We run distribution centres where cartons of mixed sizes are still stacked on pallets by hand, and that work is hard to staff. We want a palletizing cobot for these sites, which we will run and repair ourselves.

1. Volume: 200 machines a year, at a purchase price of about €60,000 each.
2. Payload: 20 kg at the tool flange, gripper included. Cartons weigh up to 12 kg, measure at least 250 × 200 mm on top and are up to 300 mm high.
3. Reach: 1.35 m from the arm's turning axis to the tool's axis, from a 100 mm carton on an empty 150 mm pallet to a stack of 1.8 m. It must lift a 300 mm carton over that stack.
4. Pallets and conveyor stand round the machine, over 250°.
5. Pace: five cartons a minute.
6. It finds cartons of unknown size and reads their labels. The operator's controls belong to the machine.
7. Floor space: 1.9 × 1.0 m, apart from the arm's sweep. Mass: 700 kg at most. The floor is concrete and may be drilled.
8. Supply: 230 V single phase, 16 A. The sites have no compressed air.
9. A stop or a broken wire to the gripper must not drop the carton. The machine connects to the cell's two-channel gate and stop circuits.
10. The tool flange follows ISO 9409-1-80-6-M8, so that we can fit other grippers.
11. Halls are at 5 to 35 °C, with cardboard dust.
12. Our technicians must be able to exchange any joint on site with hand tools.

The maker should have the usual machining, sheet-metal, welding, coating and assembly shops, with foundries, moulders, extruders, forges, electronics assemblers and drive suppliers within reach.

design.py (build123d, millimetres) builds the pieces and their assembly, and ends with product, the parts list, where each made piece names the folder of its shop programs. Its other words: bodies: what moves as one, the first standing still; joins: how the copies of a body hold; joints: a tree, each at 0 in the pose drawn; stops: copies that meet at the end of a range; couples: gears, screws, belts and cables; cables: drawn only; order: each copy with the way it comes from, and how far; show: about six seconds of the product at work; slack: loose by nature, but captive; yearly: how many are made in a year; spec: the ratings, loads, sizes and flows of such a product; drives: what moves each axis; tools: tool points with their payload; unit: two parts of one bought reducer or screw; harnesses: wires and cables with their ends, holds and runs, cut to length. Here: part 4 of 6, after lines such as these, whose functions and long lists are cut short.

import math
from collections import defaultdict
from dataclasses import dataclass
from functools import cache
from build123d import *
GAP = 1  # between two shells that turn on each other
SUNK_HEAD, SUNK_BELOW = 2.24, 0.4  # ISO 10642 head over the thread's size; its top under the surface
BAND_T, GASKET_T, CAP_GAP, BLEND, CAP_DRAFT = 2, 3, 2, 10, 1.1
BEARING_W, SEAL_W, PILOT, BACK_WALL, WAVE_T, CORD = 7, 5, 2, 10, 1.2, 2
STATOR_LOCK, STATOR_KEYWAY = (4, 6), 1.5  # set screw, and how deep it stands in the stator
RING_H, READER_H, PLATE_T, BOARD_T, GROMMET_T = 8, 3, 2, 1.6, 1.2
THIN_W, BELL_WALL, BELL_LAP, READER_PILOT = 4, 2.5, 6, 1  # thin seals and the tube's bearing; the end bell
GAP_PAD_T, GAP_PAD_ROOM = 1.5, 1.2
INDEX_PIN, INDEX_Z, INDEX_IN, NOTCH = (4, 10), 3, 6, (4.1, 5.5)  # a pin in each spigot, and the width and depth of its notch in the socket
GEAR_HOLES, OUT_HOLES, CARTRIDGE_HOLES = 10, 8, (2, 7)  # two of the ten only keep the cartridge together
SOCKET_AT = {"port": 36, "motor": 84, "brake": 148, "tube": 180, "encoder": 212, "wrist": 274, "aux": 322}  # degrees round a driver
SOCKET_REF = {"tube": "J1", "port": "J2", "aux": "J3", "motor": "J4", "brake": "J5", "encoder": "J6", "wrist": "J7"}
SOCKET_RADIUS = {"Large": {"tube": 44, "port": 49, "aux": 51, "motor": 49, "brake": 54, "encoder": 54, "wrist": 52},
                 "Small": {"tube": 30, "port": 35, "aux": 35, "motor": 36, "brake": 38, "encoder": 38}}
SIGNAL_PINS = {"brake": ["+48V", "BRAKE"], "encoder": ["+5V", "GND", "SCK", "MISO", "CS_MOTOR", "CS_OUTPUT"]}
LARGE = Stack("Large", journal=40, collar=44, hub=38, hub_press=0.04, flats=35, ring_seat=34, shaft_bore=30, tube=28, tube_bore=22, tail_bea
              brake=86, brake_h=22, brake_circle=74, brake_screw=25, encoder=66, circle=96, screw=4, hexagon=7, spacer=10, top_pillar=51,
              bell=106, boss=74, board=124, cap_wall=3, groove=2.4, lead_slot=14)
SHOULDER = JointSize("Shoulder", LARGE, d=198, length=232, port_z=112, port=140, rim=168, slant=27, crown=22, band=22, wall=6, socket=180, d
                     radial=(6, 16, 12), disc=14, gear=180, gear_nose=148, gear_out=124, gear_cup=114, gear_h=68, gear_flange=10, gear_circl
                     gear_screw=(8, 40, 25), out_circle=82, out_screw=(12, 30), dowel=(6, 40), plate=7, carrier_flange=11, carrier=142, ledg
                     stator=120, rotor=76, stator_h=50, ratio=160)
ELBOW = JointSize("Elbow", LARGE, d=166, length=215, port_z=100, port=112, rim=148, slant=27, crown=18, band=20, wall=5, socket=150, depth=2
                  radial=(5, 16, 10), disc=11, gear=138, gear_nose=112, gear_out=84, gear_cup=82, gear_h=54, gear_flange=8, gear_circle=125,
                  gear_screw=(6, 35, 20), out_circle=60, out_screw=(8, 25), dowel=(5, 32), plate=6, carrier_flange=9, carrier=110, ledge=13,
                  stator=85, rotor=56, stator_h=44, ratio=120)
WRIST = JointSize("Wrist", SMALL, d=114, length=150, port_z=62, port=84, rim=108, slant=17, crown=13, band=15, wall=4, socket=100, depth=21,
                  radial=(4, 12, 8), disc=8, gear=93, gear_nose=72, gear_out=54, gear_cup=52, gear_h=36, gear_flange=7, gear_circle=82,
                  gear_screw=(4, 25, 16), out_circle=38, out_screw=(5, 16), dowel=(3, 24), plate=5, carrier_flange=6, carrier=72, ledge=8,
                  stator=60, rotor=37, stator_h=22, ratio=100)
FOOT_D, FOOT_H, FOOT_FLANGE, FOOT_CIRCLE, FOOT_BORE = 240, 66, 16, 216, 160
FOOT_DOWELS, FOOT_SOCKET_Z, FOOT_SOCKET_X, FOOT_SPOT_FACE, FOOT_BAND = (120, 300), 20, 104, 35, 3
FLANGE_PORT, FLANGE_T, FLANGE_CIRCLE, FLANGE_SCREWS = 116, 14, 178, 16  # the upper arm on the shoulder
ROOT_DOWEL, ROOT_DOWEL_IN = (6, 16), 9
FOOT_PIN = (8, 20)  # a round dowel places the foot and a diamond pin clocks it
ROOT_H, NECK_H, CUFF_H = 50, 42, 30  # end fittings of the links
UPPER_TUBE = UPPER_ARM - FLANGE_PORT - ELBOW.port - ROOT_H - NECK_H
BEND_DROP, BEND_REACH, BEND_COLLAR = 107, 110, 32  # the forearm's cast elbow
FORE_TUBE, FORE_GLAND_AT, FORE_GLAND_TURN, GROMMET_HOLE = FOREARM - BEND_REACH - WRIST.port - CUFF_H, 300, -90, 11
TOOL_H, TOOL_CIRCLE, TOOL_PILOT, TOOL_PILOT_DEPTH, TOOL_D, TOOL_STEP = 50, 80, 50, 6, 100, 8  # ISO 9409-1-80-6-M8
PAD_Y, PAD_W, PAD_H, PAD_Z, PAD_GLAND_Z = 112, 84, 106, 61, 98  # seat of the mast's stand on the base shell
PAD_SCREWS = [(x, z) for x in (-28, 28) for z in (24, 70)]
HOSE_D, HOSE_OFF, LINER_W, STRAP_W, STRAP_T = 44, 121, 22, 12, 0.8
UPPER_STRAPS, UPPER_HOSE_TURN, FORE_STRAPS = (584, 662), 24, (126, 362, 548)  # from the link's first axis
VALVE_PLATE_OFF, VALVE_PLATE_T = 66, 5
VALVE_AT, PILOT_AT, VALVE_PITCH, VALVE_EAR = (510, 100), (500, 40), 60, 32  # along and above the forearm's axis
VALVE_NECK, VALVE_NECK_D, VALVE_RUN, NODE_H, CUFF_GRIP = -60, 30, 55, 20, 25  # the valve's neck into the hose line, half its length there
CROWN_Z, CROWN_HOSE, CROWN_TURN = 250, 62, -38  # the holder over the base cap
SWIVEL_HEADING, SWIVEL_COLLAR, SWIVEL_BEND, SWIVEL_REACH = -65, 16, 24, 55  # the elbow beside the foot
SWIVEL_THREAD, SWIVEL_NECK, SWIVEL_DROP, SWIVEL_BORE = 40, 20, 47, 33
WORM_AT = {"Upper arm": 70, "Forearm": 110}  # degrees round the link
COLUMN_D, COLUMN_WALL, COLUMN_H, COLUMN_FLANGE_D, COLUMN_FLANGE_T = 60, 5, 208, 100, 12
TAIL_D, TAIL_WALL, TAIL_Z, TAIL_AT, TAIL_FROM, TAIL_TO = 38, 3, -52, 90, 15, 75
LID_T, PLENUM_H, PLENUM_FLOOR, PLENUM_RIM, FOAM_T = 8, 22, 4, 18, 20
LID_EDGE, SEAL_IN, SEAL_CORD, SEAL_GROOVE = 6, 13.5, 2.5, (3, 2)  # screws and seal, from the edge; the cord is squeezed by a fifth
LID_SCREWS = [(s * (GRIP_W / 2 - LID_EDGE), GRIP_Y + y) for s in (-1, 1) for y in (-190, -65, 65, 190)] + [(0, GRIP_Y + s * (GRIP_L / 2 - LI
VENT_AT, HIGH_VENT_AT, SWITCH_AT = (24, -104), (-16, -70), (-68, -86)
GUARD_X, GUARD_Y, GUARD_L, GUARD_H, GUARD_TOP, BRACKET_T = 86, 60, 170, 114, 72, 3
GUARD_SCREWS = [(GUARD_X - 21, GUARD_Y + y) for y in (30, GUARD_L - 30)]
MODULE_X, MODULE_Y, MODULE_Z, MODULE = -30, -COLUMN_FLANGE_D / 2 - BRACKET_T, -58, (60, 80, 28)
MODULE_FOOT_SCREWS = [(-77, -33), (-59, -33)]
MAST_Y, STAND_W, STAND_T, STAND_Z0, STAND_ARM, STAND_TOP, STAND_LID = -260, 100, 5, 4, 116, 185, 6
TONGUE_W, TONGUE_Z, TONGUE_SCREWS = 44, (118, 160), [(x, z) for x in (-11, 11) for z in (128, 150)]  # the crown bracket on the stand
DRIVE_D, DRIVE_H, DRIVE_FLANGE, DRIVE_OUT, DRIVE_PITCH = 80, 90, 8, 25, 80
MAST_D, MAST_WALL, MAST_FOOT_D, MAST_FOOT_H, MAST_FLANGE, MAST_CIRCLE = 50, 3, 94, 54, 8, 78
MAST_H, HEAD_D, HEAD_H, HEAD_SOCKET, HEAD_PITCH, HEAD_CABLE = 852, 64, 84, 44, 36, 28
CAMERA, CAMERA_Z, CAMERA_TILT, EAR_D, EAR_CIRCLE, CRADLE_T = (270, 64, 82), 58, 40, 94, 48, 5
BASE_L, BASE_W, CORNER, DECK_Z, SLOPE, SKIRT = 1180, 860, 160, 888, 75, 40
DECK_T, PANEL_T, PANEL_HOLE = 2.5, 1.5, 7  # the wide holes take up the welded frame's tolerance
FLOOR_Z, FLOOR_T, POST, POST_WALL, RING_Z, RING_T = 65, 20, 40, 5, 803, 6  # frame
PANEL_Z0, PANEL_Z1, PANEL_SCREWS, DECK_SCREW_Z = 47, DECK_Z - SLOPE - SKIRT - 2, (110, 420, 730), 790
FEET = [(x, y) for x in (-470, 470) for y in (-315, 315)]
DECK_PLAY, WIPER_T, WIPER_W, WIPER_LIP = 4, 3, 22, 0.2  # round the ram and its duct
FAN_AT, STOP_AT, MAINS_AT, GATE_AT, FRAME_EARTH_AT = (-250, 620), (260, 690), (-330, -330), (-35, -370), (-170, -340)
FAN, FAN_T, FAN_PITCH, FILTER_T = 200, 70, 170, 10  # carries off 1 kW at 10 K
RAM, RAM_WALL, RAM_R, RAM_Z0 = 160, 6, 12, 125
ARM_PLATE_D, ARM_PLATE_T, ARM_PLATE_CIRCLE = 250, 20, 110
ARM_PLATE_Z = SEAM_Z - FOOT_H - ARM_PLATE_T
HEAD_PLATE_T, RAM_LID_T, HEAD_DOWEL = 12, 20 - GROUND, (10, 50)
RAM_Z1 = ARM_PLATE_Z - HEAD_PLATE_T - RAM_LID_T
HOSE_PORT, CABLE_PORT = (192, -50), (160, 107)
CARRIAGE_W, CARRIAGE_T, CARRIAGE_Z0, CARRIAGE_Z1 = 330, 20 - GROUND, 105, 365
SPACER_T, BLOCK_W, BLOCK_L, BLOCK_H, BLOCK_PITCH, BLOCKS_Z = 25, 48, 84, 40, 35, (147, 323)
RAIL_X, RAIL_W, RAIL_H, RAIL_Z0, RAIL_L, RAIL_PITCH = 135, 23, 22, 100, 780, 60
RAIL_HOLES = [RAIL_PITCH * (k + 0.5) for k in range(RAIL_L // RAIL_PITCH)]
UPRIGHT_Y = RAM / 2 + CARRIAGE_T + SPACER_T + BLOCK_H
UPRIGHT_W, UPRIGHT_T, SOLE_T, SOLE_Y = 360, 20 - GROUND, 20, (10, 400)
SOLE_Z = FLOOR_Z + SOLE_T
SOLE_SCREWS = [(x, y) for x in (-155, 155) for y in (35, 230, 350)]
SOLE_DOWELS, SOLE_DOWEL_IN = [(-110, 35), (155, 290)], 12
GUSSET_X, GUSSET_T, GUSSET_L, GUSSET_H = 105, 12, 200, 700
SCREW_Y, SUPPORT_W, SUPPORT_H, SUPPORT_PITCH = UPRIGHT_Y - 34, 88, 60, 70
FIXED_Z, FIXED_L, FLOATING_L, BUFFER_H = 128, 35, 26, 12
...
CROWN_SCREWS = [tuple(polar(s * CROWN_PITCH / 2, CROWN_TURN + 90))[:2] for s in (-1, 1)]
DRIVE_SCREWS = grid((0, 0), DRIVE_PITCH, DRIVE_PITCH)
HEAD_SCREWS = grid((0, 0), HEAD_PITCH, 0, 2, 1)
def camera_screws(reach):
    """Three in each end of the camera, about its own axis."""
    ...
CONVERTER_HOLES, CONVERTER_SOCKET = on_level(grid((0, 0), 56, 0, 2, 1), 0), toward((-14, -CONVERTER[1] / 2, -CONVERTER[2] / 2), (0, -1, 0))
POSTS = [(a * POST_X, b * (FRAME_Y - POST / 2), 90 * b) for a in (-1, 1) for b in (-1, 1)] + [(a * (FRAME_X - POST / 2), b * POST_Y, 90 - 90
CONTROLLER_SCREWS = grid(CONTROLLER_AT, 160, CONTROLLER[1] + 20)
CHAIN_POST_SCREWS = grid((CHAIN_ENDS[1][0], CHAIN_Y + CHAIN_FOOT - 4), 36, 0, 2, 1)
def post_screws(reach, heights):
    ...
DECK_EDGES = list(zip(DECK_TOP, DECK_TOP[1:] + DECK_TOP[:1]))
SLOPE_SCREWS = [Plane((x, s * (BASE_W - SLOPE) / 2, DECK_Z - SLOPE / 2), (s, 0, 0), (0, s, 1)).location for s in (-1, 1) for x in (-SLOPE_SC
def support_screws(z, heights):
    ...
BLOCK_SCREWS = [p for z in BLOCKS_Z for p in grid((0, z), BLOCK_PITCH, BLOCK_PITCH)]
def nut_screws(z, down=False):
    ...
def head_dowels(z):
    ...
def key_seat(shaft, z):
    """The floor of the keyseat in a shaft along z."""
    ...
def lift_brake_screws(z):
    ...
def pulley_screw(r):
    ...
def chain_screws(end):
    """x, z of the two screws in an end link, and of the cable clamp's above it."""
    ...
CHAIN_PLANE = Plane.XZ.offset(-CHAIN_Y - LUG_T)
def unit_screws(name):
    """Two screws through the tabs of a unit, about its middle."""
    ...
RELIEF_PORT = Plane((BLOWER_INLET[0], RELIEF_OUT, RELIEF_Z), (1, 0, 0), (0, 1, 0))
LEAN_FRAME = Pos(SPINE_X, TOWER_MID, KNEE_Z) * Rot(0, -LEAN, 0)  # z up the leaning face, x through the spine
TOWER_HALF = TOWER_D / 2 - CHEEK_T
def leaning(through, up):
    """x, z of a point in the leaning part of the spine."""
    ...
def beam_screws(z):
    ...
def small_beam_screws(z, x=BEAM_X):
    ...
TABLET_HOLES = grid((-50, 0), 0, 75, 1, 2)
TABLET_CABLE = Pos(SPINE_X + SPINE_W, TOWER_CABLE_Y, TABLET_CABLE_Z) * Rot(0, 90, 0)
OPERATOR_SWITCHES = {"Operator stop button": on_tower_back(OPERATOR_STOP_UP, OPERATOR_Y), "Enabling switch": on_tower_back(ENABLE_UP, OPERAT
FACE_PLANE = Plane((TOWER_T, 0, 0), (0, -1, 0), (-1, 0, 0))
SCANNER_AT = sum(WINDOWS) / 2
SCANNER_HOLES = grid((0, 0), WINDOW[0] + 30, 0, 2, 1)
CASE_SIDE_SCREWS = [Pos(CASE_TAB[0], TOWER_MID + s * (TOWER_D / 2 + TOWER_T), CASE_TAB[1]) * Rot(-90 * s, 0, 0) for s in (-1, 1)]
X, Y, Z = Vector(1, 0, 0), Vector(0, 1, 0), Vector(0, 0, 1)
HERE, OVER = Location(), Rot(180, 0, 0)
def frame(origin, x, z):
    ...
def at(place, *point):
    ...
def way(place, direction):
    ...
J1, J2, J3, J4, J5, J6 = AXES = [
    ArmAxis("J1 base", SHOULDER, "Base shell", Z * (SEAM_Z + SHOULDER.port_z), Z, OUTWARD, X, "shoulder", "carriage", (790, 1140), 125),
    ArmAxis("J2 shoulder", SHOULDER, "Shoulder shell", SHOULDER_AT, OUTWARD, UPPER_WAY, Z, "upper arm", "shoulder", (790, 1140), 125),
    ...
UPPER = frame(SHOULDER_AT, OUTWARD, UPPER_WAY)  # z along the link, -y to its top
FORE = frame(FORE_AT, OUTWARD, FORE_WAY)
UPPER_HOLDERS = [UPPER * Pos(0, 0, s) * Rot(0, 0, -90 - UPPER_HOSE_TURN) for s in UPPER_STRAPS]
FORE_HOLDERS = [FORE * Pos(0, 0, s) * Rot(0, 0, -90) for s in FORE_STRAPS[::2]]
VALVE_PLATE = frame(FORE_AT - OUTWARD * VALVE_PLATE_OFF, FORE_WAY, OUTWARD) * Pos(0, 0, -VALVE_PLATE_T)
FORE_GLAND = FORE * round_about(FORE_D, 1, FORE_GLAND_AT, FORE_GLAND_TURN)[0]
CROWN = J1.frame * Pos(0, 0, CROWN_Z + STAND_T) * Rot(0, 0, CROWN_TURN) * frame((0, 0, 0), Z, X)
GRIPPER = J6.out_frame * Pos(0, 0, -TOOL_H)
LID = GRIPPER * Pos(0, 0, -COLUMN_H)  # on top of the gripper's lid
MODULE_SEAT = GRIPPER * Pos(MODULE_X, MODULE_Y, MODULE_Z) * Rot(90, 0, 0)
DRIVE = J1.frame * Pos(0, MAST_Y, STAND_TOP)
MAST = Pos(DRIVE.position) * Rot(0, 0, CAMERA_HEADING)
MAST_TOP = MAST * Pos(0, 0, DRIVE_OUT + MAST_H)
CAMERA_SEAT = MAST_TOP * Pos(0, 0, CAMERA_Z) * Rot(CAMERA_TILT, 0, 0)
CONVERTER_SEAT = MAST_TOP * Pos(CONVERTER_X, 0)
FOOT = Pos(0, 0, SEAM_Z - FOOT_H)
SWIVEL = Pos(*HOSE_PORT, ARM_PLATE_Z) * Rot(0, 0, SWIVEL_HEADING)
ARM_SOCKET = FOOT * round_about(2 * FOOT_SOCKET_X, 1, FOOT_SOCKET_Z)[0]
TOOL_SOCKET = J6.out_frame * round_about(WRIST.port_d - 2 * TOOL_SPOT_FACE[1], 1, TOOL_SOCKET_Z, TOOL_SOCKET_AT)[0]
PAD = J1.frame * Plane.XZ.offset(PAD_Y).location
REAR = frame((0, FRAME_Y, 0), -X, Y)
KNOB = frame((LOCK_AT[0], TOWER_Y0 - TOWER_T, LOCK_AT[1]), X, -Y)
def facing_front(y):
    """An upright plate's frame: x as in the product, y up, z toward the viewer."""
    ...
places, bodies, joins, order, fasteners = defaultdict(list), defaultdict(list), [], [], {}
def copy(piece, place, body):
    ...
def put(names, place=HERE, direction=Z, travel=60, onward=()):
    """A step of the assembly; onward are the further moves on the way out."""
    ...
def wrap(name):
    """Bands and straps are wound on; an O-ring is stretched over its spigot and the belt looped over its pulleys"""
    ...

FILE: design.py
def group(name, first, *steps):
    order.append({"group": name, "steps": [{"put": [first] if isinstance(first, str) else first}, *steps]})
    return "@" + name


def join(how, first, *others):
    joins.extend([first, other, how] for other in others)


def screws(kind, size, length, place, seats, body, travel=None, onward=()):
    """Screws on their seats, and the steps that drive them: one for each direction."""
    piece, steps = f"{kind} screw M{size}x{length}", {}
    fasteners[piece] = {"bought": f"{dict(Cap='ISO4762', Button='ISO7380', Countersunk='ISO10642', Set='ISO4026')[kind]} M{size}x{length}", "finish": "zinc steel"}
    for seat in seats:
        step = put([], place * seat, Z, travel or length + 10, onward)
        steps.setdefault(tuple(round(v, 3) for v in way(place * seat, Z)), step)["put"].append(copy(piece, place * seat, body))
    return list(steps.values())


def seated(piece, place, seats, body):
    """Like copies on their seats, and the steps that put them there."""
    steps = {}
    for seat in seats:
        steps.setdefault(tuple(round(v, 3) for v in way(place * seat, Z)), put([], place * seat, Z, 10))["put"].append(copy(piece, place * seat, body))
    return list(steps.values())


def dowels(d, length, tight_in, place, seats, body, travel=None):
    """Dowels that stand on their seats, pressed into that copy."""
    piece = f"Dowel {d}x{length}"
    fasteners[piece] = {"bought": f"ISO2338 {d}x{length}"}
    steps = seated(piece, place, seats, body)
    join("press", tight_in, *[name for step in steps for name in step["put"]])
    return [{**step, "travel": travel or length + 5} for step in steps]


def diamond_pin(piece, d, length, tight_in, seat, body):
    """Likewise a diamond pin, whose relieved sides look along the seat's x."""
    fasteners[piece] = {"bought": f"diamond dowel pin {d} x {length}, hardened and ground, press-fit shank", "finish": "steel", "material": "steel",
                        "grams": round(0.0055 * d * d * length, 1)}
    join("press", tight_in, name := copy(piece, seat, body))
    return put(name, seat, Z, length + 5)


def index_pin(j, spigot_, mouth, body):
    return dowels(*INDEX_PIN, spigot_, mouth, [index_place(j, j.socket - 2 * INDEX_IN)], body)


def key_into(shaft, d, axis, z, body):
    seat, width = axis * key_seat(d, z), KEYS[d][0]
    join("press", shaft, key := copy(f"Key {width}x{width}", seat, body))
    return put(key, seat, Z, 15)


def keyed_pulley(piece, shaft, d, axis, body):
    """Key, pulley, set screw, and the washer and screw in the shaft's end."""
    hub, under = axis * Pos(0, 0, PULLEY_Z), axis * Pos(0, 0, SHAFT_END_Z) * OVER
    return [key_into(shaft, d, axis, PULLEY_KEY_Z, body), put(copy(piece, hub, body), HERE, -Z), put(copy("End washer", under, body), under),
            *screws("Countersunk", 5, 16, under, [Pos(0, 0, END_WASHER[1] - SUNK_BELOW)], body), *screws("Set", 6, 8, hub, [pulley_screw(d / 2 - 1 + 8)], body, 35)]


def pressed_in(piece, sheet, place, seats, body="base"):
    """Clinch nuts, whose shanks the sheet flows into, and grommets, whose second lip springs out behind it; both stand as pressed"""
    steps = seated(piece, place, seats, body)
    join("press", sheet, *[name for step in steps for name in step["put"]])
    return [{**step, "travel": 18} for step in steps]


def earthed_screws(seats):
    """Cover screws whose washers cut through the coat and bond the cover to the frame."""
    return [*seated("Toothed lock washer", HERE, seats, "base"), *screws("Button", 5, 10, HERE, [seat * Pos(0, 0, 1) for seat in seats], "base")]


def earth_screw(seat):
    return [*seated("Toothed lock washer", HERE, [seat], "base"), *seated("Earth screw", seat, [Pos(0, 0, 1)], "base")]


def hose_cuff(tail, end, body):
    cuff = copy("Hose cuff", end, body)
    join("clamp", cuff, tail)
    return put(cuff, end, Z, CUFF_GRIP + 5)


def cable_clamp(piece, place, body, length=8):
    clamp = copy(piece, place, body)
    return clamp, [put(clamp, place, Z, 25), *screws("Cap", 4, length, place, [Pos(CLIP_EAR, 0, 4)], body)]


def panel_switch(piece, seat, thickness):
    return [put(copy(piece, seat, "base"), seat), put(copy("Panel nut", seat * Pos(0, 0, -thickness) * OVER, "base"), seat, -Z)]


def levelling_feet(points, top):
    return [put([copy("Levelling foot", p, "base") for p in on_level(points, 0)], HERE, -Z, 80), put([copy("Lock nut", p, "base") for p in on_level(points, top)])]


def build_frame():
    floor, ring = copy("Base plate", Pos(0, 0, FLOOR_Z - FLOOR_T), "base"), copy("Top ring", Pos(0, 0, RING_Z), "base")
    posts = [copy("Post", Pos(x, y, FLOOR_Z) * Rot(0, 0, turn), "base") for x, y, turn in POSTS]
    lugs = [copy("Deck lug", p * Pos(0, 0, -DECK_T), "base") for p in SLOPE_SCREWS]
    join("weld", floor, *posts)  # MIG fillets
    join("weld", ring, *posts, *lugs)
    order.append({"put": [group("frame", floor, put(posts), put(ring), put(lugs), *levelling_feet(FEET, FLOOR_Z))]})
    order.extend([put([copy("Cable gland", Pos(*MAINS_AT, FLOOR_Z), "base"), copy("Gate gland", Pos(*GATE_AT, FLOOR_Z), "base")]), *earth_screw(Pos(*FRAME_EARTH_AT, FLOOR_Z))])

def build_lift():
    face = facing_front(UPRIGHT_Y)
    sole, upright = copy("Column sole", Pos(0, 0, FLOOR_Z), "base"), copy("Column upright", facing_front(UPRIGHT_Y + UPRIGHT_T), "base")
    gussets = [copy("Column gusset", frame((s * GUSSET_X - GUSSET_T / 2, UPRIGHT_Y + UPRIGHT_T, SOLE_Z), Y, X), "base") for s in (-1, 1)]
    join("weld", sole, upright, *gussets)  # MIG fillets
    join("weld", upright, *gussets)

    ram, lid = copy("Ram", Pos(0, 0, RAM_Z0), "carriage"), copy("Ram lid", Pos(0, 0, RAM_Z1), "carriage")
    back, lug, duct = copy("Carriage plate", facing_front(RAM / 2 + CARRIAGE_T), "carriage"), copy("Chain lug", HERE, "carriage"), copy("Ram duct", HERE, "carriage")
    join("weld", ram, lid, back, lug, duct)  # MIG; the seams that pass the wiper are dressed
    carriage = group("ram", ram, put(lid), put(back, HERE, Y), put(lug, HERE, X), put(duct, HERE, X))

    axis = Pos(0, SCREW_Y, 0)
    on_screw = lambda piece, z, body: copy(piece, axis * Pos(0, 0, z), body)
    screw, nut, yoke = on_screw("Ball screw", 0, "ball screw"), on_screw("Ball nut", NUT_Z, "carriage"), on_screw("Nut yoke", YOKE_Z, "carriage")
    buffers = [on_screw("Buffer", z - BUFFER_H, "base") for z in (NUT_Z, FLOATING_Z)]
    fixed, floating = ([on_screw(f"{kind} support", z, "base"), on_screw(f"{kind} support ring", z, "ball screw")] for kind, z in (("Fixed", FIXED_Z), ("Floating", FLOATING_Z)))
    join("press", screw, fixed[1], floating[1])  # light bearing fits, with the lock nut below and a circlip above
    join("glue", buffers[0], fixed[0])
    join("glue", buffers[1], floating[0])
    spindle = group("ball screw", [screw, nut], put(yoke, travel=630), *screws("Cap", 6, 25, axis, nut_screws(NUT_Z, True), "carriage"),
                    put(buffers[0], HERE, -Z, 100), put(buffers[1]), put(fixed, HERE, -Z, 90), put(floating),
                    put(on_screw("Bearing nut", FIXED_Z - 10, "ball screw"), HERE, -Z), *keyed_pulley("Screw pulley", screw, SCREW_SHAFT, axis, "ball screw"),
                    key_into(screw, BRAKE_SHAFT, axis, BRAKE_KEY_Z, "ball screw"))
    brake = [put(on_screw("Brake shelf", SHELF_Z, "base"), travel=100), *screws("Cap", 8, 35, face, on_level(SHELF_SCREWS, -UPRIGHT_T, True), "base"),
             put([on_screw("Lift brake", BRAKE_Z, "base"), on_screw("Lift brake disc", BRAKE_Z, "ball screw")], travel=100),
             *screws("Cap", 4, 50, axis, lift_brake_screws(BRAKE_Z + BRAKE_H), "base")]

    seat = Pos(0, MOTOR_Y, MOTOR_Z)
    motor, rotor = copy("Lift motor", seat, "base"), copy("Lift rotor", seat, "lift rotor")
    servo = group("lift motor", copy("Motor plate", seat * Pos(0, 0, -MOTOR_PLATE_T), "base"), put([motor, rotor]),
                  *screws("Cap", 6, 16, seat, circle_of(MOTOR_CIRCLE, 4, 8, 45), "base"), *keyed_pulley("Motor pulley", rotor, MOTOR_SHAFT, Pos(0, MOTOR_Y, 0), "lift rotor"))

    rails = [Pos(s * RAIL_X, UPRIGHT_Y, 0) * Rot(0, 0, 180) for s in (-1, 1)]
    front, block_screws = facing_front(RAM / 2), [(s * RAIL_X + x, z) for s in (-1, 1) for x, z in BLOCK_SCREWS]
    column = group(
        "lift", sole, put(upright), put(gussets, HERE, Y, 220), put([copy("Rail", r * Pos(0, 0, RAIL_Z0), "base") for r in rails], HERE, -Y),
        *screws("Cap", 6, 25, face, on_level([(s * RAIL_X, RAIL_Z0 + z) for s in (-1, 1) for z in RAIL_HOLES], RAIL_H - 9), "base"),
        *[put([copy("Rail block", r * Pos(0, 0, z), "carriage") for r in rails], travel=RAIL_L + 20) for z in BLOCKS_Z],
        put(spindle, HERE, -Y, 200), *screws("Cap", 8, 65, face, on_level(support_screws(FIXED_Z, FIXED_HOLES) + support_screws(FLOATING_Z, FLOATING_HOLES), 50), "base"), *brake,
        put([copy("Motor post", p, "base") for p in on_level(MOTOR_POSTS, SOLE_Z)]), put(servo, travel=800), wrap(on_screw("Belt", PULLEY_Z + 3, "base")),
        *screws("Cap", 8, 60, HERE, on_level(MOTOR_POSTS, MOTOR_Z), "base"),
        put([copy("Block spacer", facing_front(UPRIGHT_Y - BLOCK_H) * Pos(s * RAIL_X, 0), "carriage") for s in (-1, 1)], HERE, -Y, 130), put(carriage, HERE, -Y, 130),
        *seated("Thick washer", front, on_level(block_screws, 0), "carriage"), *screws("Cap", 6, 55, front, on_level(block_screws, 3), "carriage"),
        *screws("Cap", 8, 35, front, on_level(YOKE_SCREWS, 0), "carriage"),
        put([copy("Limit sensor", Pos(SENSOR_X, UPRIGHT_Y - SENSOR_OUT, z) * Rot(-90, 0, 0), "base") for z in SENSORS_Z], HERE, Y))
    near, far = (p.position for p in on_level(SOLE_DOWELS, FLOOR_Z - SOLE_DOWEL_IN))
    pins = [copy("Column dowel", Pos(near), "base"), copy("Diamond pin", frame(far, far - near, Z), "base")]
    join("press", "Base plate-1", *pins)
    order.extend([put(pins), put(column, travel=30, onward=[-50 * Y, 800 * Z]), *screws("Cap", 12, 40, HERE, on_level(SOLE_SCREWS, SOLE_Z), "base", 900)])


def build_electrics():
    wall = facing_front(BACKPLATE_Y)
    nuts = [(x + u, z + v) for name, (x, z, *_) in UNITS.items() for u, v in unit_screws(name)] + [EARTH_AT]
    steps = pressed_in("Clinch nut M5", sheet := copy("Backplate", HERE, "base"), wall, on_level(nuts, -BACKPLATE_T, True))
    for name, (x, z, *_) in UNITS.items():
        steps += [put(copy(name, wall * Pos(x, z), "base"), wall), *screws("Button", 5, 10, wall * Pos(x, z), on_level(unit_screws(name), 4), "base")]
    panel = group("backplate", sheet, *steps, *earth_screw(wall * Pos(*EARTH_AT)), *pressed_in("Loom grommet", sheet, wall, [Pos(*LOOM_AT)]))
    order.extend([put(panel, travel=30, onward=[-300 * Y]), *screws("Cap", 8, 16, HERE, on_level(BACKPLATE_SCREWS, FLOOR_Z + BACKPLATE_T), "base")])
    for piece, place, holes in (("Arm controller", Pos(*CONTROLLER_AT, FLOOR_Z), CONTROLLER_SCREWS), ("Blower", Pos(*BLOWER_AT, FLOOR_Z), grid(BLOWER_AT, *BLOWER_PITCH))):
        order.extend([put(copy(piece, place, "base"), travel=800), *screws("Cap", 8, 16, HERE, on_level(holes, FLOOR_Z + 4), "base", 900)])
    post, rib = copy("Chain post", HERE, "base"), copy("Chain post rib", frame((CHAIN_ENDS[1][0] - LUG_T / 2, CHAIN_Y + LUG_T, FLOOR_Z + LUG_T), Y, X), "base")
    join("weld", post, rib)  # MIG, stitched
    order.extend([put(group("chain post", post, put(rib, HERE, Y)), travel=800), *screws("Cap", 8, 16, HERE, on_level(CHAIN_POST_SCREWS, FLOOR_Z + LUG_T), "base", 900),
                  hose_cuff("Blower-1", places["Blower"][0] * Pos(*BLOWER_INLET), "base"), put(copy("Relief valve", places["Blower"][0] * RELIEF_PORT.location, "base"), HERE, Y, 20)])
    order.append(put([copy("Energy chain", HERE, "base"), copy("Energy chain end", HERE, "carriage")], HERE, -Y, 10, [450 * X]))
    for end, body in zip(CHAIN_ENDS, ("carriage", "base")):
        order.extend(screws("Cap", 5, 10, CHAIN_PLANE.location, on_level(chain_screws(end)[0], 0, True), body))
        order.extend(cable_clamp("Cable clamp", facing_front(CHAIN_Y) * Pos(end[0], end[1] + 24), body)[1])


def build_tower():
    sole, back = copy("Outrigger", Pos(0, 0, FLOOR_Z), "base"), copy("Tower back", HERE, "base")
    sides = [facing_front(TOWER_Y0 + CHEEK_T), facing_front(TOWER_Y0 + TOWER_D)]
    cheeks = [copy("Tower cheek", side, "base") for side in sides]
    face, hood = copy("Scanner face", LEAN_FRAME, "base"), copy("Scanner hood", LEAN_FRAME, "base")
    join("weld", sole, *cheeks)  # MIG, stitched along the sheets
    join("weld", back, *cheeks)
    join("weld", face, hood)
    through_cheeks = lambda size, length, points: [step for side, z in zip(sides, (CHEEK_T, 0)) for step in screws("Button", size, length, side, on_level(points, z, not z), "base")]
    eye = LEAN_FRAME * FACE_PLANE.location * Pos(0, SCANNER_AT)
    nuts = [Pos(15, s * (TOWER_HALF - TOWER_T), up) * Rot(90 * s, 0, 0) for s in (-1, 1) for up in FACE_SCREWS]
    scanner = group("scanner", face, put(hood, eye), *pressed_in("Clinch nut M4", face, LEAN_FRAME, nuts),
                    put(copy("Barcode scanner", eye, "base"), eye, -Z), *screws("Button", 4, 10, eye, on_level(SCANNER_HOLES, TOWER_T), "base"))
    desk = LEAN_FRAME * Pos(SPINE_W, TABLET_AT[1], TABLET_AT[0]) * frame((0, 0, 0), Z, X)
    tower = group("tower", sole, *levelling_feet(TOWER_FEET, TOWER_Z), put(cheeks), put([copy("Tower beam", facing_front(TOWER_MID) * Pos(BEAM_X, z), "base") for z in BEAMS_Z], HERE, X, 90),
                  *through_cheeks(8, 20, [p for z in BEAMS_Z for p in beam_screws(z)]), *through_cheeks(4, 16, [p for z in BEAMS_Z for p in small_beam_screws(z)]),
                  put(back, HERE, X, 250), *pressed_in("Tower grommet", back, HERE, [TABLET_CABLE]),
                  *[step for piece, seat in OPERATOR_SWITCHES.items() for step in panel_switch(piece, seat, TOWER_T)],
                  put(copy("Tablet", desk, "base"), desk), *screws("Button", 5, 10, desk, on_level(TABLET_HOLES, -TOWER_T, True), "base"),
                  put(scanner, LEAN_FRAME, -X, 24, [-150 * X]), *through_cheeks(4, 10, [leaning(15, up) for up in FACE_SCREWS]))
    order.extend([put(tower, HERE, X, 150), *screws("Cap", 12, 30, HERE, on_level(OUTRIGGER_SCREWS, TOWER_Z), "base", 350, [-48 * X, 550 * Z])])


def close_tower():
    case = group("tower case", copy("Tower case", HERE, "base"), *panel_switch("Mode switch", KNOB, TOWER_T))
    order.extend([put(case, HERE, -X, 160), *screws("Button", 6, 12, HERE, on_level(CASE_SCREWS, TOWER_Z + TOWER_T), "base"), *earthed_screws(CASE_SIDE_SCREWS)])


def panel_screws(posts, thickness, heights):
    return earthed_screws([Pos(x, y, FLOOR_Z) * Rot(0, 0, turn) * p for x, y, turn in posts for p in post_screws(POST / 2 + thickness, heights)])


def fit_panel(piece, place, turn, *fittings):
    panel = copy(piece, place, "base")
    order.extend([put(group(piece.lower(), panel, *fittings) if fittings else panel, place, Z, 100), *panel_screws([p for p in POSTS if p[2] == turn], PANEL_T, PANEL_SCREWS)])


def build_deck():
    deck = copy("Deck cover", Pos(0, 0, DECK_Z - DECK_T), "base")
    seats = [frame((a + b) / 2 + Z * (DECK_Z - 2 * DECK_T), a - b, Z) * Rot(-45, 0, 0) * Pos(0, 0, DECK_T) for a, b in DECK_EDGES[1::4] + DECK_EDGES[::2]]
    edges = [copy("Deck end" if k < 2 else "Deck corner", seat, "base") for k, seat in enumerate(seats)]
    join("weld", deck, *edges)  # TIG butt seams
    join("glue", deck, wiper := copy("Deck wiper", Pos(0, 0, DECK_Z - DECK_T - WIPER_T), "base"))
    order.extend([put(group("deck", deck, *map(put, edges, seats), put(wiper, HERE, -Z)), travel=160), *panel_screws(POSTS, DECK_T, [DECK_SCREW_Z]), *earthed_screws(SLOPE_SCREWS)])
    fan, stop = (REAR * Pos(-x, z) for x, z in (FAN_AT, STOP_AT))
    filtered = group("filter fan", copy("Fan", fan * OVER, "base"), put(copy("Filter mat", fan * OVER, "base"), fan))
    fit_panel("Rear panel", REAR, 90, put(filtered, fan, -Z), *screws("Button", 4, 10, fan, on_level(grid((0, 0), FAN_PITCH, FAN_PITCH), PANEL_T), "base"),
              *panel_switch("Stop button", stop * Pos(0, 0, PANEL_T), PANEL_T))


def build_foot():
    disc = copy("Arm plate", Pos(0, 0, ARM_PLATE_Z), "carriage")
    under, port = Pos(0, 0, ARM_PLATE_Z - HEAD_PLATE_T), Pos(SWIVEL.position) * Rot(0, 0, 90)
    head, swivel = copy("Head plate", under, "carriage"), copy("Hose swivel", SWIVEL, "carriage")
    fitted = group("head plate", head, put([swivel, copy("Swivel elbow", SWIVEL, "hose swivel")]), put(copy("Swivel nut", port * Pos(0, 0, -HEAD_PLATE_T) * OVER, "carriage"), HERE, -Z),
                   hose_cuff(swivel, port * Pos(0, 0, -SWIVEL_DROP) * OVER, "carriage"), hose_cuff("Swivel elbow-1", SWIVEL * SWIVEL_TAIL.offset(SWIVEL_REACH).location, "hose swivel"),
                   put(copy("Cable gland", under * Pos(*CABLE_PORT) * OVER, "carriage"), HERE, -Z))
    near, far = (FOOT * place for place in foot_dowels(-FOOT_PIN[1] / 2))
    order.extend([*dowels(*HEAD_DOWEL, "Ram lid-1", FOOT, head_dowels(-HEAD_DOWEL[1] - 1), "carriage"), put(fitted, travel=80), put(disc),
                  *screws("Cap", 12, 40, FOOT, circle_of(ARM_PLATE_CIRCLE, 6, -12, 30), "carriage"), *dowels(*FOOT_PIN, disc, HERE, [near], "carriage"),
                  diamond_pin("Foot diamond pin", *FOOT_PIN, disc, frame(far.position, far.position - near.position, Z), "carriage"),
                  *cable_clamp("Loom clamp", FOOT * Pos(*FOOT_CLIP) * Rot(0, 0, -90), "carriage", 12)[1],
                  put(copy("Foot", FOOT, "carriage")), *screws("Cap", 10, 35, FOOT, circle_of(FOOT_CIRCLE, 6, FOOT_FLANGE, 30), "carriage"),
                  put(copy("Arm socket", ARM_SOCKET, "carriage"), ARM_SOCKET, Z, 35), put(copy("Arm plug", ARM_SOCKET * Pos(0, 0, 20), "carriage"), ARM_SOCKET, Z, 30)])


def build_joint(axis):
    """A joint on the bench, without its cap."""
    j, s, f, out = axis.size, axis.size.stack, axis.frame, axis.out_frame
    fixed = lambda piece, z=0: copy(piece, f * Pos(0, 0, z), axis.housing)
    spinning = lambda piece, z=0: copy(piece, f * Pos(0, 0, z), axis.rotor)
    driven = lambda piece, z=0, turn=HERE: copy(piece, out * Pos(0, 0, z) * turn, axis.output)
    bearing = lambda z: [spinning(f"{s.name} bearing inner ring", z), fixed(f"{s.name} bearing outer ring", z)]
    front, back = (lambda names, side=side: put(names, f, side, j.length + 40) for side in (-Z, Z))
    pillars = lambda piece, z: [copy(f"{s.name} {piece}", f * p, axis.housing) for p in circle_of(s.circle, 3, z)]

    disc, seal = fixed(f"{j.name} bearing plate", j.gear_z), fixed(f"{s.name} lip seal", j.gear_z - PILOT)
    shield = group(f"{axis.name} bearing plate", disc, front(seal))
    shaft, rotor, bearings = spinning(f"{j.name} rotor shaft"), spinning(f"{j.name} rotor", j.stator_z + 3), (bearing(j.front_z), bearing(j.rear_z))
    nose = shaft_seats(j)[0][1]
    wave, tube_seal = spinning(f"{j.name} wave generator", nose), spinning(f"{s.name} tube seal", nose - THIN_W)
    armature = group(f"{axis.name} rotor", shaft, back(rotor), back(spinning(f"{s.name} rotor sleeve", j.rear_z - 5)), back(bearings[1]), front(bearings[0]),
                     front(shield), front(wave), front(tube_seal))  # the wave generator is pressed on by its hub, with the shaft's tail on the press table

    carrier, stator, brake = fixed(f"{j.name} motor carrier"), fixed(f"{j.name} stator", j.stator_z), fixed(f"{j.name} brake", j.back_z)
    cup, pin = driven(f"{j.name} flexspline", j.out_z), (j.dowel[0], 2 * j.disc)
    reducer = group(f"{axis.name} reducer", [fixed(f"{j.name} reducer ring", j.out_z), cup],  # its pin is pressed in while an anvil still reaches the cup's floor
                    diamond_pin("Dowel {}x{}".format(*pin), *pin, cup, out * out_dowel(j, j.out_z + j.disc)[0], axis.output))
    rings = spinning(f"{s.name} motor encoder ring", j.ring_z), driven(f"{s.name} output encoder ring", j.ring_z + RING_H - 3)
    seats, (size, long, short) = circle_of(j.gear_circle, GEAR_HOLES, j.gear_z - j.gear_flange, down=True), j.gear_screw
    cartridge = group(f"{axis.name} cartridge", carrier, front(stator),
                      *screws("Set", *STATOR_LOCK, f, [stator_lock(j, j.stator + 2 * (STATOR_LOCK[1] - STATOR_KEYWAY))], axis.housing),
                      front(fixed(f"{s.name} wave spring", j.rear_z + BEARING_W)), front(armature),
                      back([brake, spinning(f"{j.name} brake disc", j.back_z)]),
                      *screws("Cap", s.screw, s.brake_screw, f, circle_of(s.brake_circle, 3, j.back_z + brake_seat(s), 60), axis.housing),
                      back(rings[0]),  # pressed on while the shaft's nose can still stand on an anvil
                      front(reducer), *screws("Cap", size, short, f, [seats[k] for k in CARTRIDGE_HOLES], axis.housing))

    hub, tube = driven(f"{j.name} output flange"), driven(f"{j.name} cable tube")
    grommets = driven(f"{s.name} grommet", j.flange_z - 2, OVER), driven(f"{s.name} grommet", j.tube_z)
    output = group(f"{axis.name} output", hub, *index_pin(j, hub, out * Pos(0, 0, -GAP), axis.output), front(tube), front(grommets[0]))
    bell, head = fixed(f"{s.name} end bell", j.plate_z), fixed(f"{s.name} encoder head", j.plate_z - READER_H)
    tail = [driven(f"{s.name} tube bearing inner ring", j.plate_z + READER_PILOT), fixed(f"{s.name} tube bearing outer ring", j.plate_z + READER_PILOT)]
    reader = group(f"{axis.name} end bell", bell, front(tail), front(head), *screws("Countersunk", 3, 8, f, reader_screws(s, j.plate_z - READER_H + SUNK_BELOW), axis.housing))

    low, board, top = pillars("low pillar", j.back_z), fixed(f"{s.name} driver board", j.board_z), pillars("cap pillar", j.board_z + BOARD_T)
    shell, seam, pad = fixed(axis.shell_piece), fixed(f"{j.name} seam seal"), fixed(f"{s.name} thermal pad", j.board_z - GAP_PAD_ROOM)
    join("press", shaft, bearings[0][0], bearings[1][0], wave, rings[0])  # both encoder rings come off with a puller
    join("glue", shaft, rotor)
    join("press", carrier, stator)  # shrunk in
    join("press", disc, seal)
    join("press", wave, tube_seal)
    join("press", shell, seam)
    join("glue", disc, bearings[0][1])
    join("glue", bell, tail[1], pad)
    join("press", tube, *grommets)
    join("glue", tube, hub)
    join("glue", tube, rings[1])  # medium-strength retaining compound, with activator
    axis.parts.update(stator=stator, rotor=rotor, brake=brake, head=head, board=board, pillar=low[0], top=top[0], cup=cup, wave=wave, carrier=carrier)
    return group(axis.name, shell, *dowels(*j.dowel, shell, f, gear_dowel(j, j.ledge_z + j.ledge - 2, True), axis.housing, j.port_z), front(cartridge),
                 *screws("Cap", size, long, f, [p for k, p in enumerate(seats) if k not in CARTRIDGE_HOLES], axis.housing), front(seam), front(output),
                 *screws("Cap", *j.out_screw, out, circle_of(j.out_circle, OUT_HOLES, j.flange_z, down=True), axis.output), back(rings[1]), back(low), back(reader),
                 back(grommets[1]), back(pillars("board pillar", j.plate_z + PLATE_T)), back(pad), back(board), back(top))


sockets = []


def connect(unit, j, mouth, direction, body, band=None):
    """Pushes spigot and socket together over their O-ring, and drives the radial screws."""
    order.extend([wrap(copy(f"{j.name} O-ring", mouth * Pos(0, 0, -j.seal_z), body)), put(unit, mouth, direction),
                  *screws("Countersunk", *j.radial[:2], mouth, socket_screws(j, j.port_d - 2 * SUNK_BELOW), body)])
    if band:
        sockets.append((*band, mouth * Pos(0, 0, -j.band), body))


def build_link(name, place, j, height, *pieces):
    """A tube between two ends, TIG welded and dressed flush; the last end, of this height, is the spigot for joint j."""
    first, tube, last = (copy(piece, where, name) for piece, where in pieces)
    join("weld", tube, first, last)
    return group(name, first, put(tube, place), put(last, place), *index_pin(j, last, pieces[-1][1] * link_mouth(height), name))


def build_arm():
    port = lambda axis: axis.frame * port_plane(axis.size, axis.size.port).location
    below = lambda axis: axis.out_frame * Pos(0, 0, -GAP)
    connect(build_joint(J1), SHOULDER, below(J1), Z, "carriage")
    connect(build_joint(J2), SHOULDER, port(J1), Z, "shoulder", ("Shoulder band", "Base shell-1"))
    root = UPPER * Pos(0, 0, FLANGE_PORT)
    upper = build_link("upper arm", UPPER, ELBOW, NECK_H, ("Upper arm root", root), ("Upper arm tube", root * Pos(0, 0, ROOT_H)),
                       ("Upper arm neck", root * Pos(0, 0, ROOT_H + UPPER_TUBE) * Rot(0, 0, 180)))
    order.extend([*dowels(*ROOT_DOWEL, "Shoulder shell-1", root, root_dowel(-ROOT_DOWEL_IN), "upper arm"), put(upper, UPPER),
                  *screws("Cap", 6, 20, root, circle_of(FLANGE_CIRCLE, FLANGE_SCREWS, FLANGE_T - 5), "upper arm")])
    connect(build_joint(J3), ELBOW, port(J3), -Z, "upper arm", ("Elbow band", "Elbow shell-1"))
    fore = build_link("forearm", FORE, WRIST, CUFF_H, ("Forearm elbow", J3.out_frame), ("Forearm tube", FORE * Pos(0, 0, BEND_REACH)),
                      ("Forearm cuff", FORE * Pos(0, 0, BEND_REACH + FORE_TUBE)))
    connect(fore, ELBOW, below(J3), -Z, "forearm", ("Elbow band", "Forearm elbow-1"))
    connect(build_joint(J4), WRIST, port(J4), -Z, "forearm", ("Wrist band", "Wrist shell-1"))
    connect(build_joint(J5), WRIST, port(J5), -Z, "wrist 1", ("Wrist band", "Wrist shell-2"))
    connect(build_joint(J6), WRIST, port(J6), -Z, "wrist 2", ("Wrist band", "Wrist shell-3"))
    tool = group("tool flange", copy("Tool flange", J6.out_frame, "tool"), put(copy("Tool socket", TOOL_SOCKET, "tool"), TOOL_SOCKET))
    connect(tool, WRIST, below(J6), -Z, "tool", ("Tool band", "Tool flange-1"))
    order.append(put(copy("Small gland", PAD * Pos(0, PAD_GLAND_Z), "shoulder"), PAD))
    sockets.append(("Foot band", "Foot-1", below(J1) * Pos(0, 0, -FOOT_BAND), "carriage"))


def build_mast():
    root, lid = copy("Stand root", J1.frame, "shoulder"), copy("Stand lid", DRIVE * Pos(0, 0, -STAND_LID), "shoulder")
    sides = [copy("Stand side", J1.frame * frame((x, 0, 0), -Y, -X), "shoulder") for x in (STAND_W / 2, STAND_T - STAND_W / 2)]
    end = copy("Stand end", J1.frame * facing_front(MAST_Y - STAND_W / 2 + STAND_T), "shoulder")
    for plate_ in (root, end, lid):
        join("weld", plate_, *sides)  # TIG fillets
    stand = group("stand", root, put(sides, PAD), put(end, PAD), put(lid))
    foot, tube, head = copy("Mast foot", MAST * Pos(0, 0, DRIVE_OUT), "mast"), copy("Mast tube", MAST * Pos(0, 0, DRIVE_OUT + MAST_FLANGE), "mast"), copy("Mast head", MAST_TOP, "mast")
    join("weld", tube, foot, head)  # TIG fillets
    mast = group("mast", foot, put(tube), put(head), *pressed_in("Mast grommet", head, MAST_TOP, round_about(HEAD_D, 1, -HEAD_CABLE, -90), "mast"))
    cradle = group("cradle", copy("Camera cradle", MAST_TOP, "mast"), put(copy("Camera converter", CONVERTER_SEAT, "mast"), HERE, -Z),
                   *screws("Button", 4, 10, CONVERTER_SEAT * Pos(0, 0, CRADLE_T), CONVERTER_HOLES, "mast"))
    order.extend([put(stand, PAD), *screws("Cap", 8, 16, PAD, on_level(PAD_SCREWS, STAND_T), "shoulder"),
                  put(copy("Crown bracket", J1.frame, "shoulder")), *screws("Cap", 5, 10, PAD, on_level(TONGUE_SCREWS, 2 * STAND_T), "shoulder"),
                  put(copy("Crown hose holder", CROWN, "shoulder")), *screws("Button", 5, 10, J1.frame, on_level(CROWN_SCREWS, CROWN_Z + STAND_T + 5), "shoulder"),
                  put([copy("Camera drive", DRIVE, "shoulder"), copy("Camera drive output", MAST, "mast")], travel=120),
                  *screws("Cap", 5, 14, DRIVE, on_level(DRIVE_SCREWS, DRIVE_FLANGE), "shoulder"),
                  put(mast), *screws("Cap", 5, 16, MAST, circle_of(MAST_CIRCLE, 6, DRIVE_OUT + MAST_FLANGE), "mast", MAST_H + 20),
                  put(cradle), *screws("Button", 6, 16, MAST_TOP, on_level(HEAD_SCREWS, CRADLE_T), "mast"),
                  put(copy("Camera", CAMERA_SEAT, "mast"), travel=120), *screws("Button", 5, 12, CAMERA_SEAT, camera_screws(CAMERA[0] / 2 + CRADLE_T), "mast")])

def build_gripper():
    part = lambda piece, place: copy(piece, place, "tool")
    column, top, bottom = part("Gripper column", GRIPPER), part("Gripper adapter", GRIPPER * OVER), part("Column foot", LID)
    outlet = GRIPPER * round_about(2 * TAIL_FROM, 1, TAIL_Z, TAIL_AT)[0]
    tail = part("Hose tail", outlet)
    join("weld", column, top, bottom, tail)  # TIG, airtight
    spacer = group("gripper column", column, put(top), put(bottom, HERE, -Z), put(tail, outlet))
    under = LID * Pos(0, 0, -LID_T - PLENUM_H)
    tray, foam = part("Suction plate", under), part("Foam pad", under * Pos(0, 0, -FOAM_T))
    join("glue", tray, foam)
    box = group("suction box", tray, put(foam, HERE, -Z), put(part("Gripper seal", LID * Pos(0, 0, -LID_T - SEAL_GROOVE[1] / 2))), put(part("Gripper lid", LID * Pos(0, 0, -LID_T))),
                *screws("Cap", 5, 20, LID, on_level(LID_SCREWS, 0), "tool"))
    bolts = lambda length, place, down: [step for pair, side in ((COLUMN_SCREWS[:2], X), (COLUMN_SCREWS[2:], -X)) for step in
                                         screws("Cap", 8, length, place, on_level(pair, -COLUMN_FLANGE_T if down else COLUMN_FLANGE_T, down), "tool", onward=[150 * side])]
    bracket = part("Module bracket", LID)
    holder = group("module bracket", bracket, *pressed_in("Clinch nut M4", bracket, MODULE_SEAT, on_level(MODULE_SCREWS, -BRACKET_T, True), "tool"))
    order.extend([*dowels(8, 20, "Tool flange-1", GRIPPER, circle_of(TOOL_CIRCLE, 1, 10, down=True), "tool"), put(spacer, HERE, -Z), *bolts(25, GRIPPER, True), put(box, HERE, -Z), *bolts(20, LID, False),
                  *[put(part(piece, LID * Pos(*spot)), travel=12) for piece, spot in (("Vacuum switch", SWITCH_AT), ("Vent valve", VENT_AT), ("High vent valve", HIGH_VENT_AT))],
                  put(part("Gripper guard", LID), travel=10), *screws("Button", 5, 10, LID, on_level(GUARD_SCREWS, BRACKET_T), "tool"),
                  put(holder, HERE, -X, 120), *screws("Button", 5, 10, LID, on_level(MODULE_FOOT_SCREWS, BRACKET_T), "tool"),
                  *screws("Button", 5, 10, GRIPPER, round_about(-2 * MODULE_Y, 1, -COLUMN_FLANGE_T / 2, -90), "tool"), hose_cuff(tail, outlet * Pos(0, 0, TAIL_TO - TAIL_FROM), "tool"),
                  put(part("Gripper module", MODULE_SEAT), MODULE_SEAT), *screws("Cap", 4, 25, MODULE_SEAT, on_level(MODULE_SCREWS, MODULE[2] - 8), "tool")])


VALVE_SEAT, NODE_SEAT = (VALVE_PLATE * Pos(*spot) * OVER for spot in (VALVE_AT, PILOT_AT))


def close_arm():
    """After the wiring: caps and bands."""
    for axis in AXES:
        j, s, f = axis.size, axis.size.stack, axis.frame
        order.extend([put(copy(f"{j.name} cap gasket", f * j.rim_plane.offset((CAP_GAP - GASKET_T) / 2).location, axis.housing), f, Z, j.length - j.port_z),
                      put(copy(f"{j.name} cap", f, axis.housing), f, Z, j.length - j.port_z),
                      *screws("Button", s.screw, 2 * s.screw + 2, f, circle_of(s.circle, 3, j.length - s.groove), axis.housing)])
    for piece, under, place, body in sockets:
        order.append(wrap(band := copy(piece, place * Rot(0, 0, 180), body)))
        join("glue", band, under)  # self-adhesive; a new one goes on when a joint is changed


def dress_arm():
    saddles = [FORE * Pos(0, 0, s) * Rot(0, 0, 180) for s in FORE_STRAPS[1:]]
    upper, fore = "Upper arm hose holder", "Forearm hose holder"
    for link, place, stations, riders in (("Upper arm", UPPER, UPPER_STRAPS, [[(upper, h)] for h in UPPER_HOLDERS]),
                                          ("Forearm", FORE, FORE_STRAPS, [[(fore, FORE_HOLDERS[0])], [("Valve saddle", saddles[0])], [(fore, FORE_HOLDERS[1]), ("Valve saddle", saddles[1])]])):
        for station, carried in zip(stations, riders):
            seat, body = place * Pos(0, 0, station) * Rot(0, 0, WORM_AT[link]), link.lower()
            liner, strap = copy(f"{link} liner", seat * Pos(0, 0, -LINER_W / 2), body), copy(f"{link} strap", seat, body)
            held = [(copy(piece, where, body), where) for piece, where in carried]
            order.extend([wrap(liner), *[put(name, where, X) for name, where in held], wrap(strap)])
            join("glue", liner, f"{link} tube-1")
            join("clamp", strap, liner, *[name for name, _ in held])
    valve, actuator = copy("Release valve", VALVE_SEAT, "forearm"), copy("Valve actuator", VALVE_SEAT, "forearm")
    tails = [VALVE_SEAT * VALVE_LINE.location * Rot(turn, 0, 180) * Pos(0, 0, VALVE_RUN) for turn in (180, 0)]
    cuffed = group("release valve", [valve, actuator], *[hose_cuff(valve, tail, "forearm") for tail in tails])
    order.extend([*pressed_in("Forearm grommet", "Forearm tube-1", HERE, [FORE_GLAND], "forearm"), put(copy("Valve plate", VALVE_PLATE, "forearm"), VALVE_SEAT),
                  *screws("Button", 5, 12, HERE, [s * Pos(VALVE_PLATE_T, 0) * p for s in saddles for p in SADDLE_HOLES], "forearm"),
                  put(cuffed, VALVE_SEAT, -Y, 80), *screws("Cap", 4, 10, VALVE_SEAT, on_level(grid((0, VALVE_EAR), VALVE_PITCH, 0, 2, 1), 5), "forearm"),
                  put(copy("Valve node", NODE_SEAT, "forearm"), NODE_SEAT), *screws("Cap", 4, 25, NODE_SEAT, on_level(grid((0, 0), VALVE_PITCH, 0, 2, 1), NODE_H), "forearm")])


# ================================================================ wiring
# Rails
#   230 V 16 A  plug, which is the isolator > floor gland > breaker unit > arm controller, lift drive, 24 V supply and, through a contactor and a motor protection
#               switch, the blower. The arm controller works the contactor's coil and reads the switch, by the blower control cable.
#   48 V 20 A   (60 A for seconds) arm controller > energy chain > arm socket > driver boards J1 to J3 in a chain with CAN, three AWG18 a pole. A 10 A fuse on J3's
#               board guards the chain J4 to J6, two AWG18 a pole; the controller keeps the wrist's mean current under it. Behind a further fuse on the board,
#               J1 feeds the camera drive and the camera's 24 V converter (5 A), J4 the valve node, J6 the tool socket and the gripper module (2 A).
#               Each board makes its own 12, 5 and 3.3 V. The chopper holds the rail under 56 V, and every plug on it is rated for 60 V at least.
#   24 V 10 A   power supply > vision computer, safety controller, fan, and the lift drive for its brakes and sensors; the computer feeds scanner and tablet over Ethernet.
# Loads
#   Joint motor, brake, encoders: sockets J4, J5, J6 of the joint's own board. Lift motor with brake and encoder, the screw's brake and encoder, and both limit sensors:
#   lift drive, by the rear loom; it drops both brakes when the encoders differ. Camera: through its drive's slip ring, and by a screened pair to the controller.
#   Valves and vacuum switch: node and module. What the sinking lift feeds back: the lift drive's chopper and its braking resistor.
#   Both stop buttons, mode switch, enabling switch and, by the gate cable, the cell's gate, outside stop and reset: safety controller. On a stop it has arm and lift
#   ramp down, and 0.8 s later takes the torque off the lift drive and opens the 48 V. An open gate ramps them down to a watched standstill with the 48 V on.
#   The blower runs on and the valves rest, so the carton stays. With the mode switch on "free", the enabling switch gives the rail 2 A, enough for the boards
#   and for one brake, which the tablet picks: that joint is then moved by hand.
#   The gate cable also feeds the coil that releases the gate's lock, once the arm controller reports that the arm has stopped with an empty gripper.
harnesses = []
FREE_LENGTHS = {  # from each plug or hold to the next, run by run
    "Mains cable": [58, 200], "Earth wire": [100], "Frame earth wire": [120], "Gate cable": [57, 255, 150, 120], "Controller mains": [240], "Drive mains": [250],
    "Supply mains": [195], "Blower cable": [200, 310, 265, 240, 130], "Computer supply": [230], "Safety supply": [275], "Drive torque off": [225],
    "Controller stop": [625], "Controller network": [200, 115, 310], "Drive network": [380], "Blower control": [230], "Drive supply": [360], "Resistor lead": [103, 185, 220],
    "Rear loom": [200, 170, 170, 155, 185, 195, 155, 430, 220, 320, 320, 405, 360, 500, 390, 230, 455, 310, 500, 190],
    "Tower loom": [155, 130, 265, 235, 250, 195, 445, 305, 180, 395, 395, 330, 410, 265, 265, 170, 190, 480, 415], "Arm cable": [340, 385, 440, 682, 615, 100], "Cabinet hose": [715, 682, 565], "Shoulder motor": [160],
    "Shoulder brake": [130], "Shoulder encoder": [125], "Elbow motor": [170], "Elbow brake": [120], "Elbow encoder": [115], "Wrist motor": [130],
    "Wrist brake": [90], "Wrist encoder": [80], "Foot loom": [350, 50], "J2 shoulder feed": [440, 48], "J4 wrist feed": [1120, 37], "J5 wrist feed": [280, 37],
    "J6 tool feed": [280, 37], "J3 elbow feed": [48, 905, 48], "Tool loom": [268], "Camera drive feed": [220, 62], "Valve node feed": [540, 220],
    "Release valve lead": [230], "Tool cable": [235], "Vent valve lead": [145], "High vent valve lead": [80], "Vacuum switch lead": [115], "Mast cable": [985],
    "Camera cable": [275],
}
COLOURS = {"+48V": "red", "+48V_AUX": "red", "+48V_WRIST": "red", "GND": "black", "CANH": "yellow", "CANL": "green", "ETH_P": "blue", "ETH_N": "white", "U": "brown", "V": "grey", "W": "blue", "BRAKE": "white",
           "+5V": "orange", "SCK": "yellow", "MISO": "green", "CS_MOTOR": "blue", "CS_OUTPUT": "violet", "L": "brown", "N": "blue", "PE": "green-yellow", "+24V": "brown",
           "0V": "blue", "A1": "white", "A2": "brown", "B1": "green", "B2": "yellow", "BRAKE+": "white", "BRAKE-": "black"}
THREADED = {"fitted_in_place": True}  # the plug goes on after its cable is threaded
MAINS, DC, CHANNELS = ["L", "N", "PE"], ["+24V", "0V"], ["A1", "A2", "B1", "B2"]
PAIRS = {"CAN": ("2x0.08 ETFE twisted pair robot cable, 120 ohm", 1.6), "ETH": ("2x0.08 ETFE screened twisted pair robot cable, 100 ohm", 2)}


def harness(name, ends, holds, runs, cover=None, like=None, after=None, **content):
    """Laid after that step, or the last one so far. A run lists its ends and holds, with the points between them."""
    lengths, laid = iter(FREE_LENGTHS.get(like or name, ())), []
    for run in runs:
        run, via = run if isinstance(run, dict) else {"via": run, **({"cover": cover} if cover else {})}, []
        for stop in run["via"][:-1]:
            via += [stop, next(lengths, 0)] if isinstance(stop, str) else [list(stop)]
        laid.append({**run, "via": [*via, run["via"][-1]]})
    harnesses.append({"name": name, "after": after or order[-1]["put"][-1], "ends": ends, "holds": holds, "runs": laid, **content})


def end(on, by, place, **more):
    """A plug or lead that leaves place along its z."""
    return {"on": on, "by": by, "at": at(place, 0, 0, 0), "out": way(place, Z), "row": way(place, X), **more}


def grip(by, place, point, direction):
    return {"by": by, "at": at(place, *point), "along": way(place, direction)}


def tie(on, point, normal, along, d, body="base"):
    """Sticks a mount on that copy, and ties a bundle of diameter d to it."""
    place = frame(point, along, normal)
    mount = copy("Tie mount", place, body)
    join("glue", mount, on)
    steps, k = next((g["steps"], k) for g in order for k, step in enumerate(g.get("steps", ()), 1) if on in step["put"])
    steps.insert(k, put(mount, place, Z, 20))
    return {"tie": mount, "at": at(place, 0, 0, MOUNT_H + d / 2), "along": way(place, X)}


def cable(kind, d, first, last, nets=(), amps=0.1, tag=""):
    """A jacketed cable, pin to like pin; without nets it is bought with its plugs."""
    cores = [[net if net in COLOURS and net not in CHANNELS else f"{tag}_{net}", str(k), str(k), COLOURS.get(net, "black"), 0.1 if net.startswith(("PE", "BRAKE")) else amps]
             for k, net in enumerate(nets, 1)]
    return {"kind": kind, "d": d, "from": first, "to": last, **({"cores": cores} if nets else {"amps": amps})}


def cord(name, first, last, points, kind, d, holds={}, **cores):
    harness(name, {"a": first, "b": last}, holds, [["a", *points, "b"]], cables=[cable(kind, d, "a", "b", **cores)])


def loom(first, last, size, amps):
    """Between like nets of the ends a and b: a twisted pair for each bus, and fine-stranded silicone wires for the rest, with signals in AWG26."""
    wires, pairs, free = [], defaultdict(list), dict(enumerate(last, 1))
    for pin, net in enumerate(first, 1):
        if mate := next((k for k, other in free.items() if other == net.removesuffix("_WRIST")), None):
            other, power = free.pop(mate), net.startswith("+48V") or net in ("GND", "U", "V", "W", "BRAKE")
            if net[:3] in PAIRS:
                pairs[net[:3]].append([net, str(pin), str(mate), COLOURS[net], 0.05])
            else:
                wires.append([net if other == net else f"{net}>{other}", f"a.{pin}", f"b.{mate}", f"AWG{size if power else 26} silicone {COLOURS[net]}", amps if power else 0.05])
    return {"wires": wires, "cables": [{"kind": PAIRS[name][0], "d": PAIRS[name][1], "from": "a", "to": "b", "cores": cores} for name, cores in pairs.items()]}


def hybrid(kind, d, nets, mm2, amps):
    """Supply cores of this section and twisted data pairs in one jacket, from a to b."""
    core = lambda net: (f"{COLOURS[net]} 0.14 mm2", 0.05) if net[:3] in PAIRS else (f"{COLOURS[net]} {mm2} mm2", amps)
    return {"kind": kind, "d": d, "from": "a", "to": "b", "cores": [[net, str(k), str(k), *core(net)] for k, net in enumerate(nets, 1)]}


def board_end(axis, role, **more):
    return {"board": axis.parts["board"], "ref": SOCKET_REF[role], **more}


def about(axis, r, angle, z):
    return at(axis.frame, *polar(r, angle, z))


def lane(j):
    """Radius at which wires pass the motor carrier and the driver's rim."""
    return max(j.stack.board / 2 + (8 if j.stack is LARGE else 4.5), j.carrier / 2 + 5)


def over_rim(axis, role, turn=0):
    """From a plug on the driver over its rim and down beside it."""
    j, angle = axis.size, SOCKET_AT[role]
    top = j.board_z + (0.5 if role in SIGNAL_PINS else 0.85) * j.stack.top_pillar
    return [about(axis, (SOCKET_RADIUS[j.stack.name][role] + lane(j)) / 2, angle + turn / 2, top), about(axis, lane(j), angle + turn, top - 14), about(axis, lane(j), angle + turn, j.board_z)]
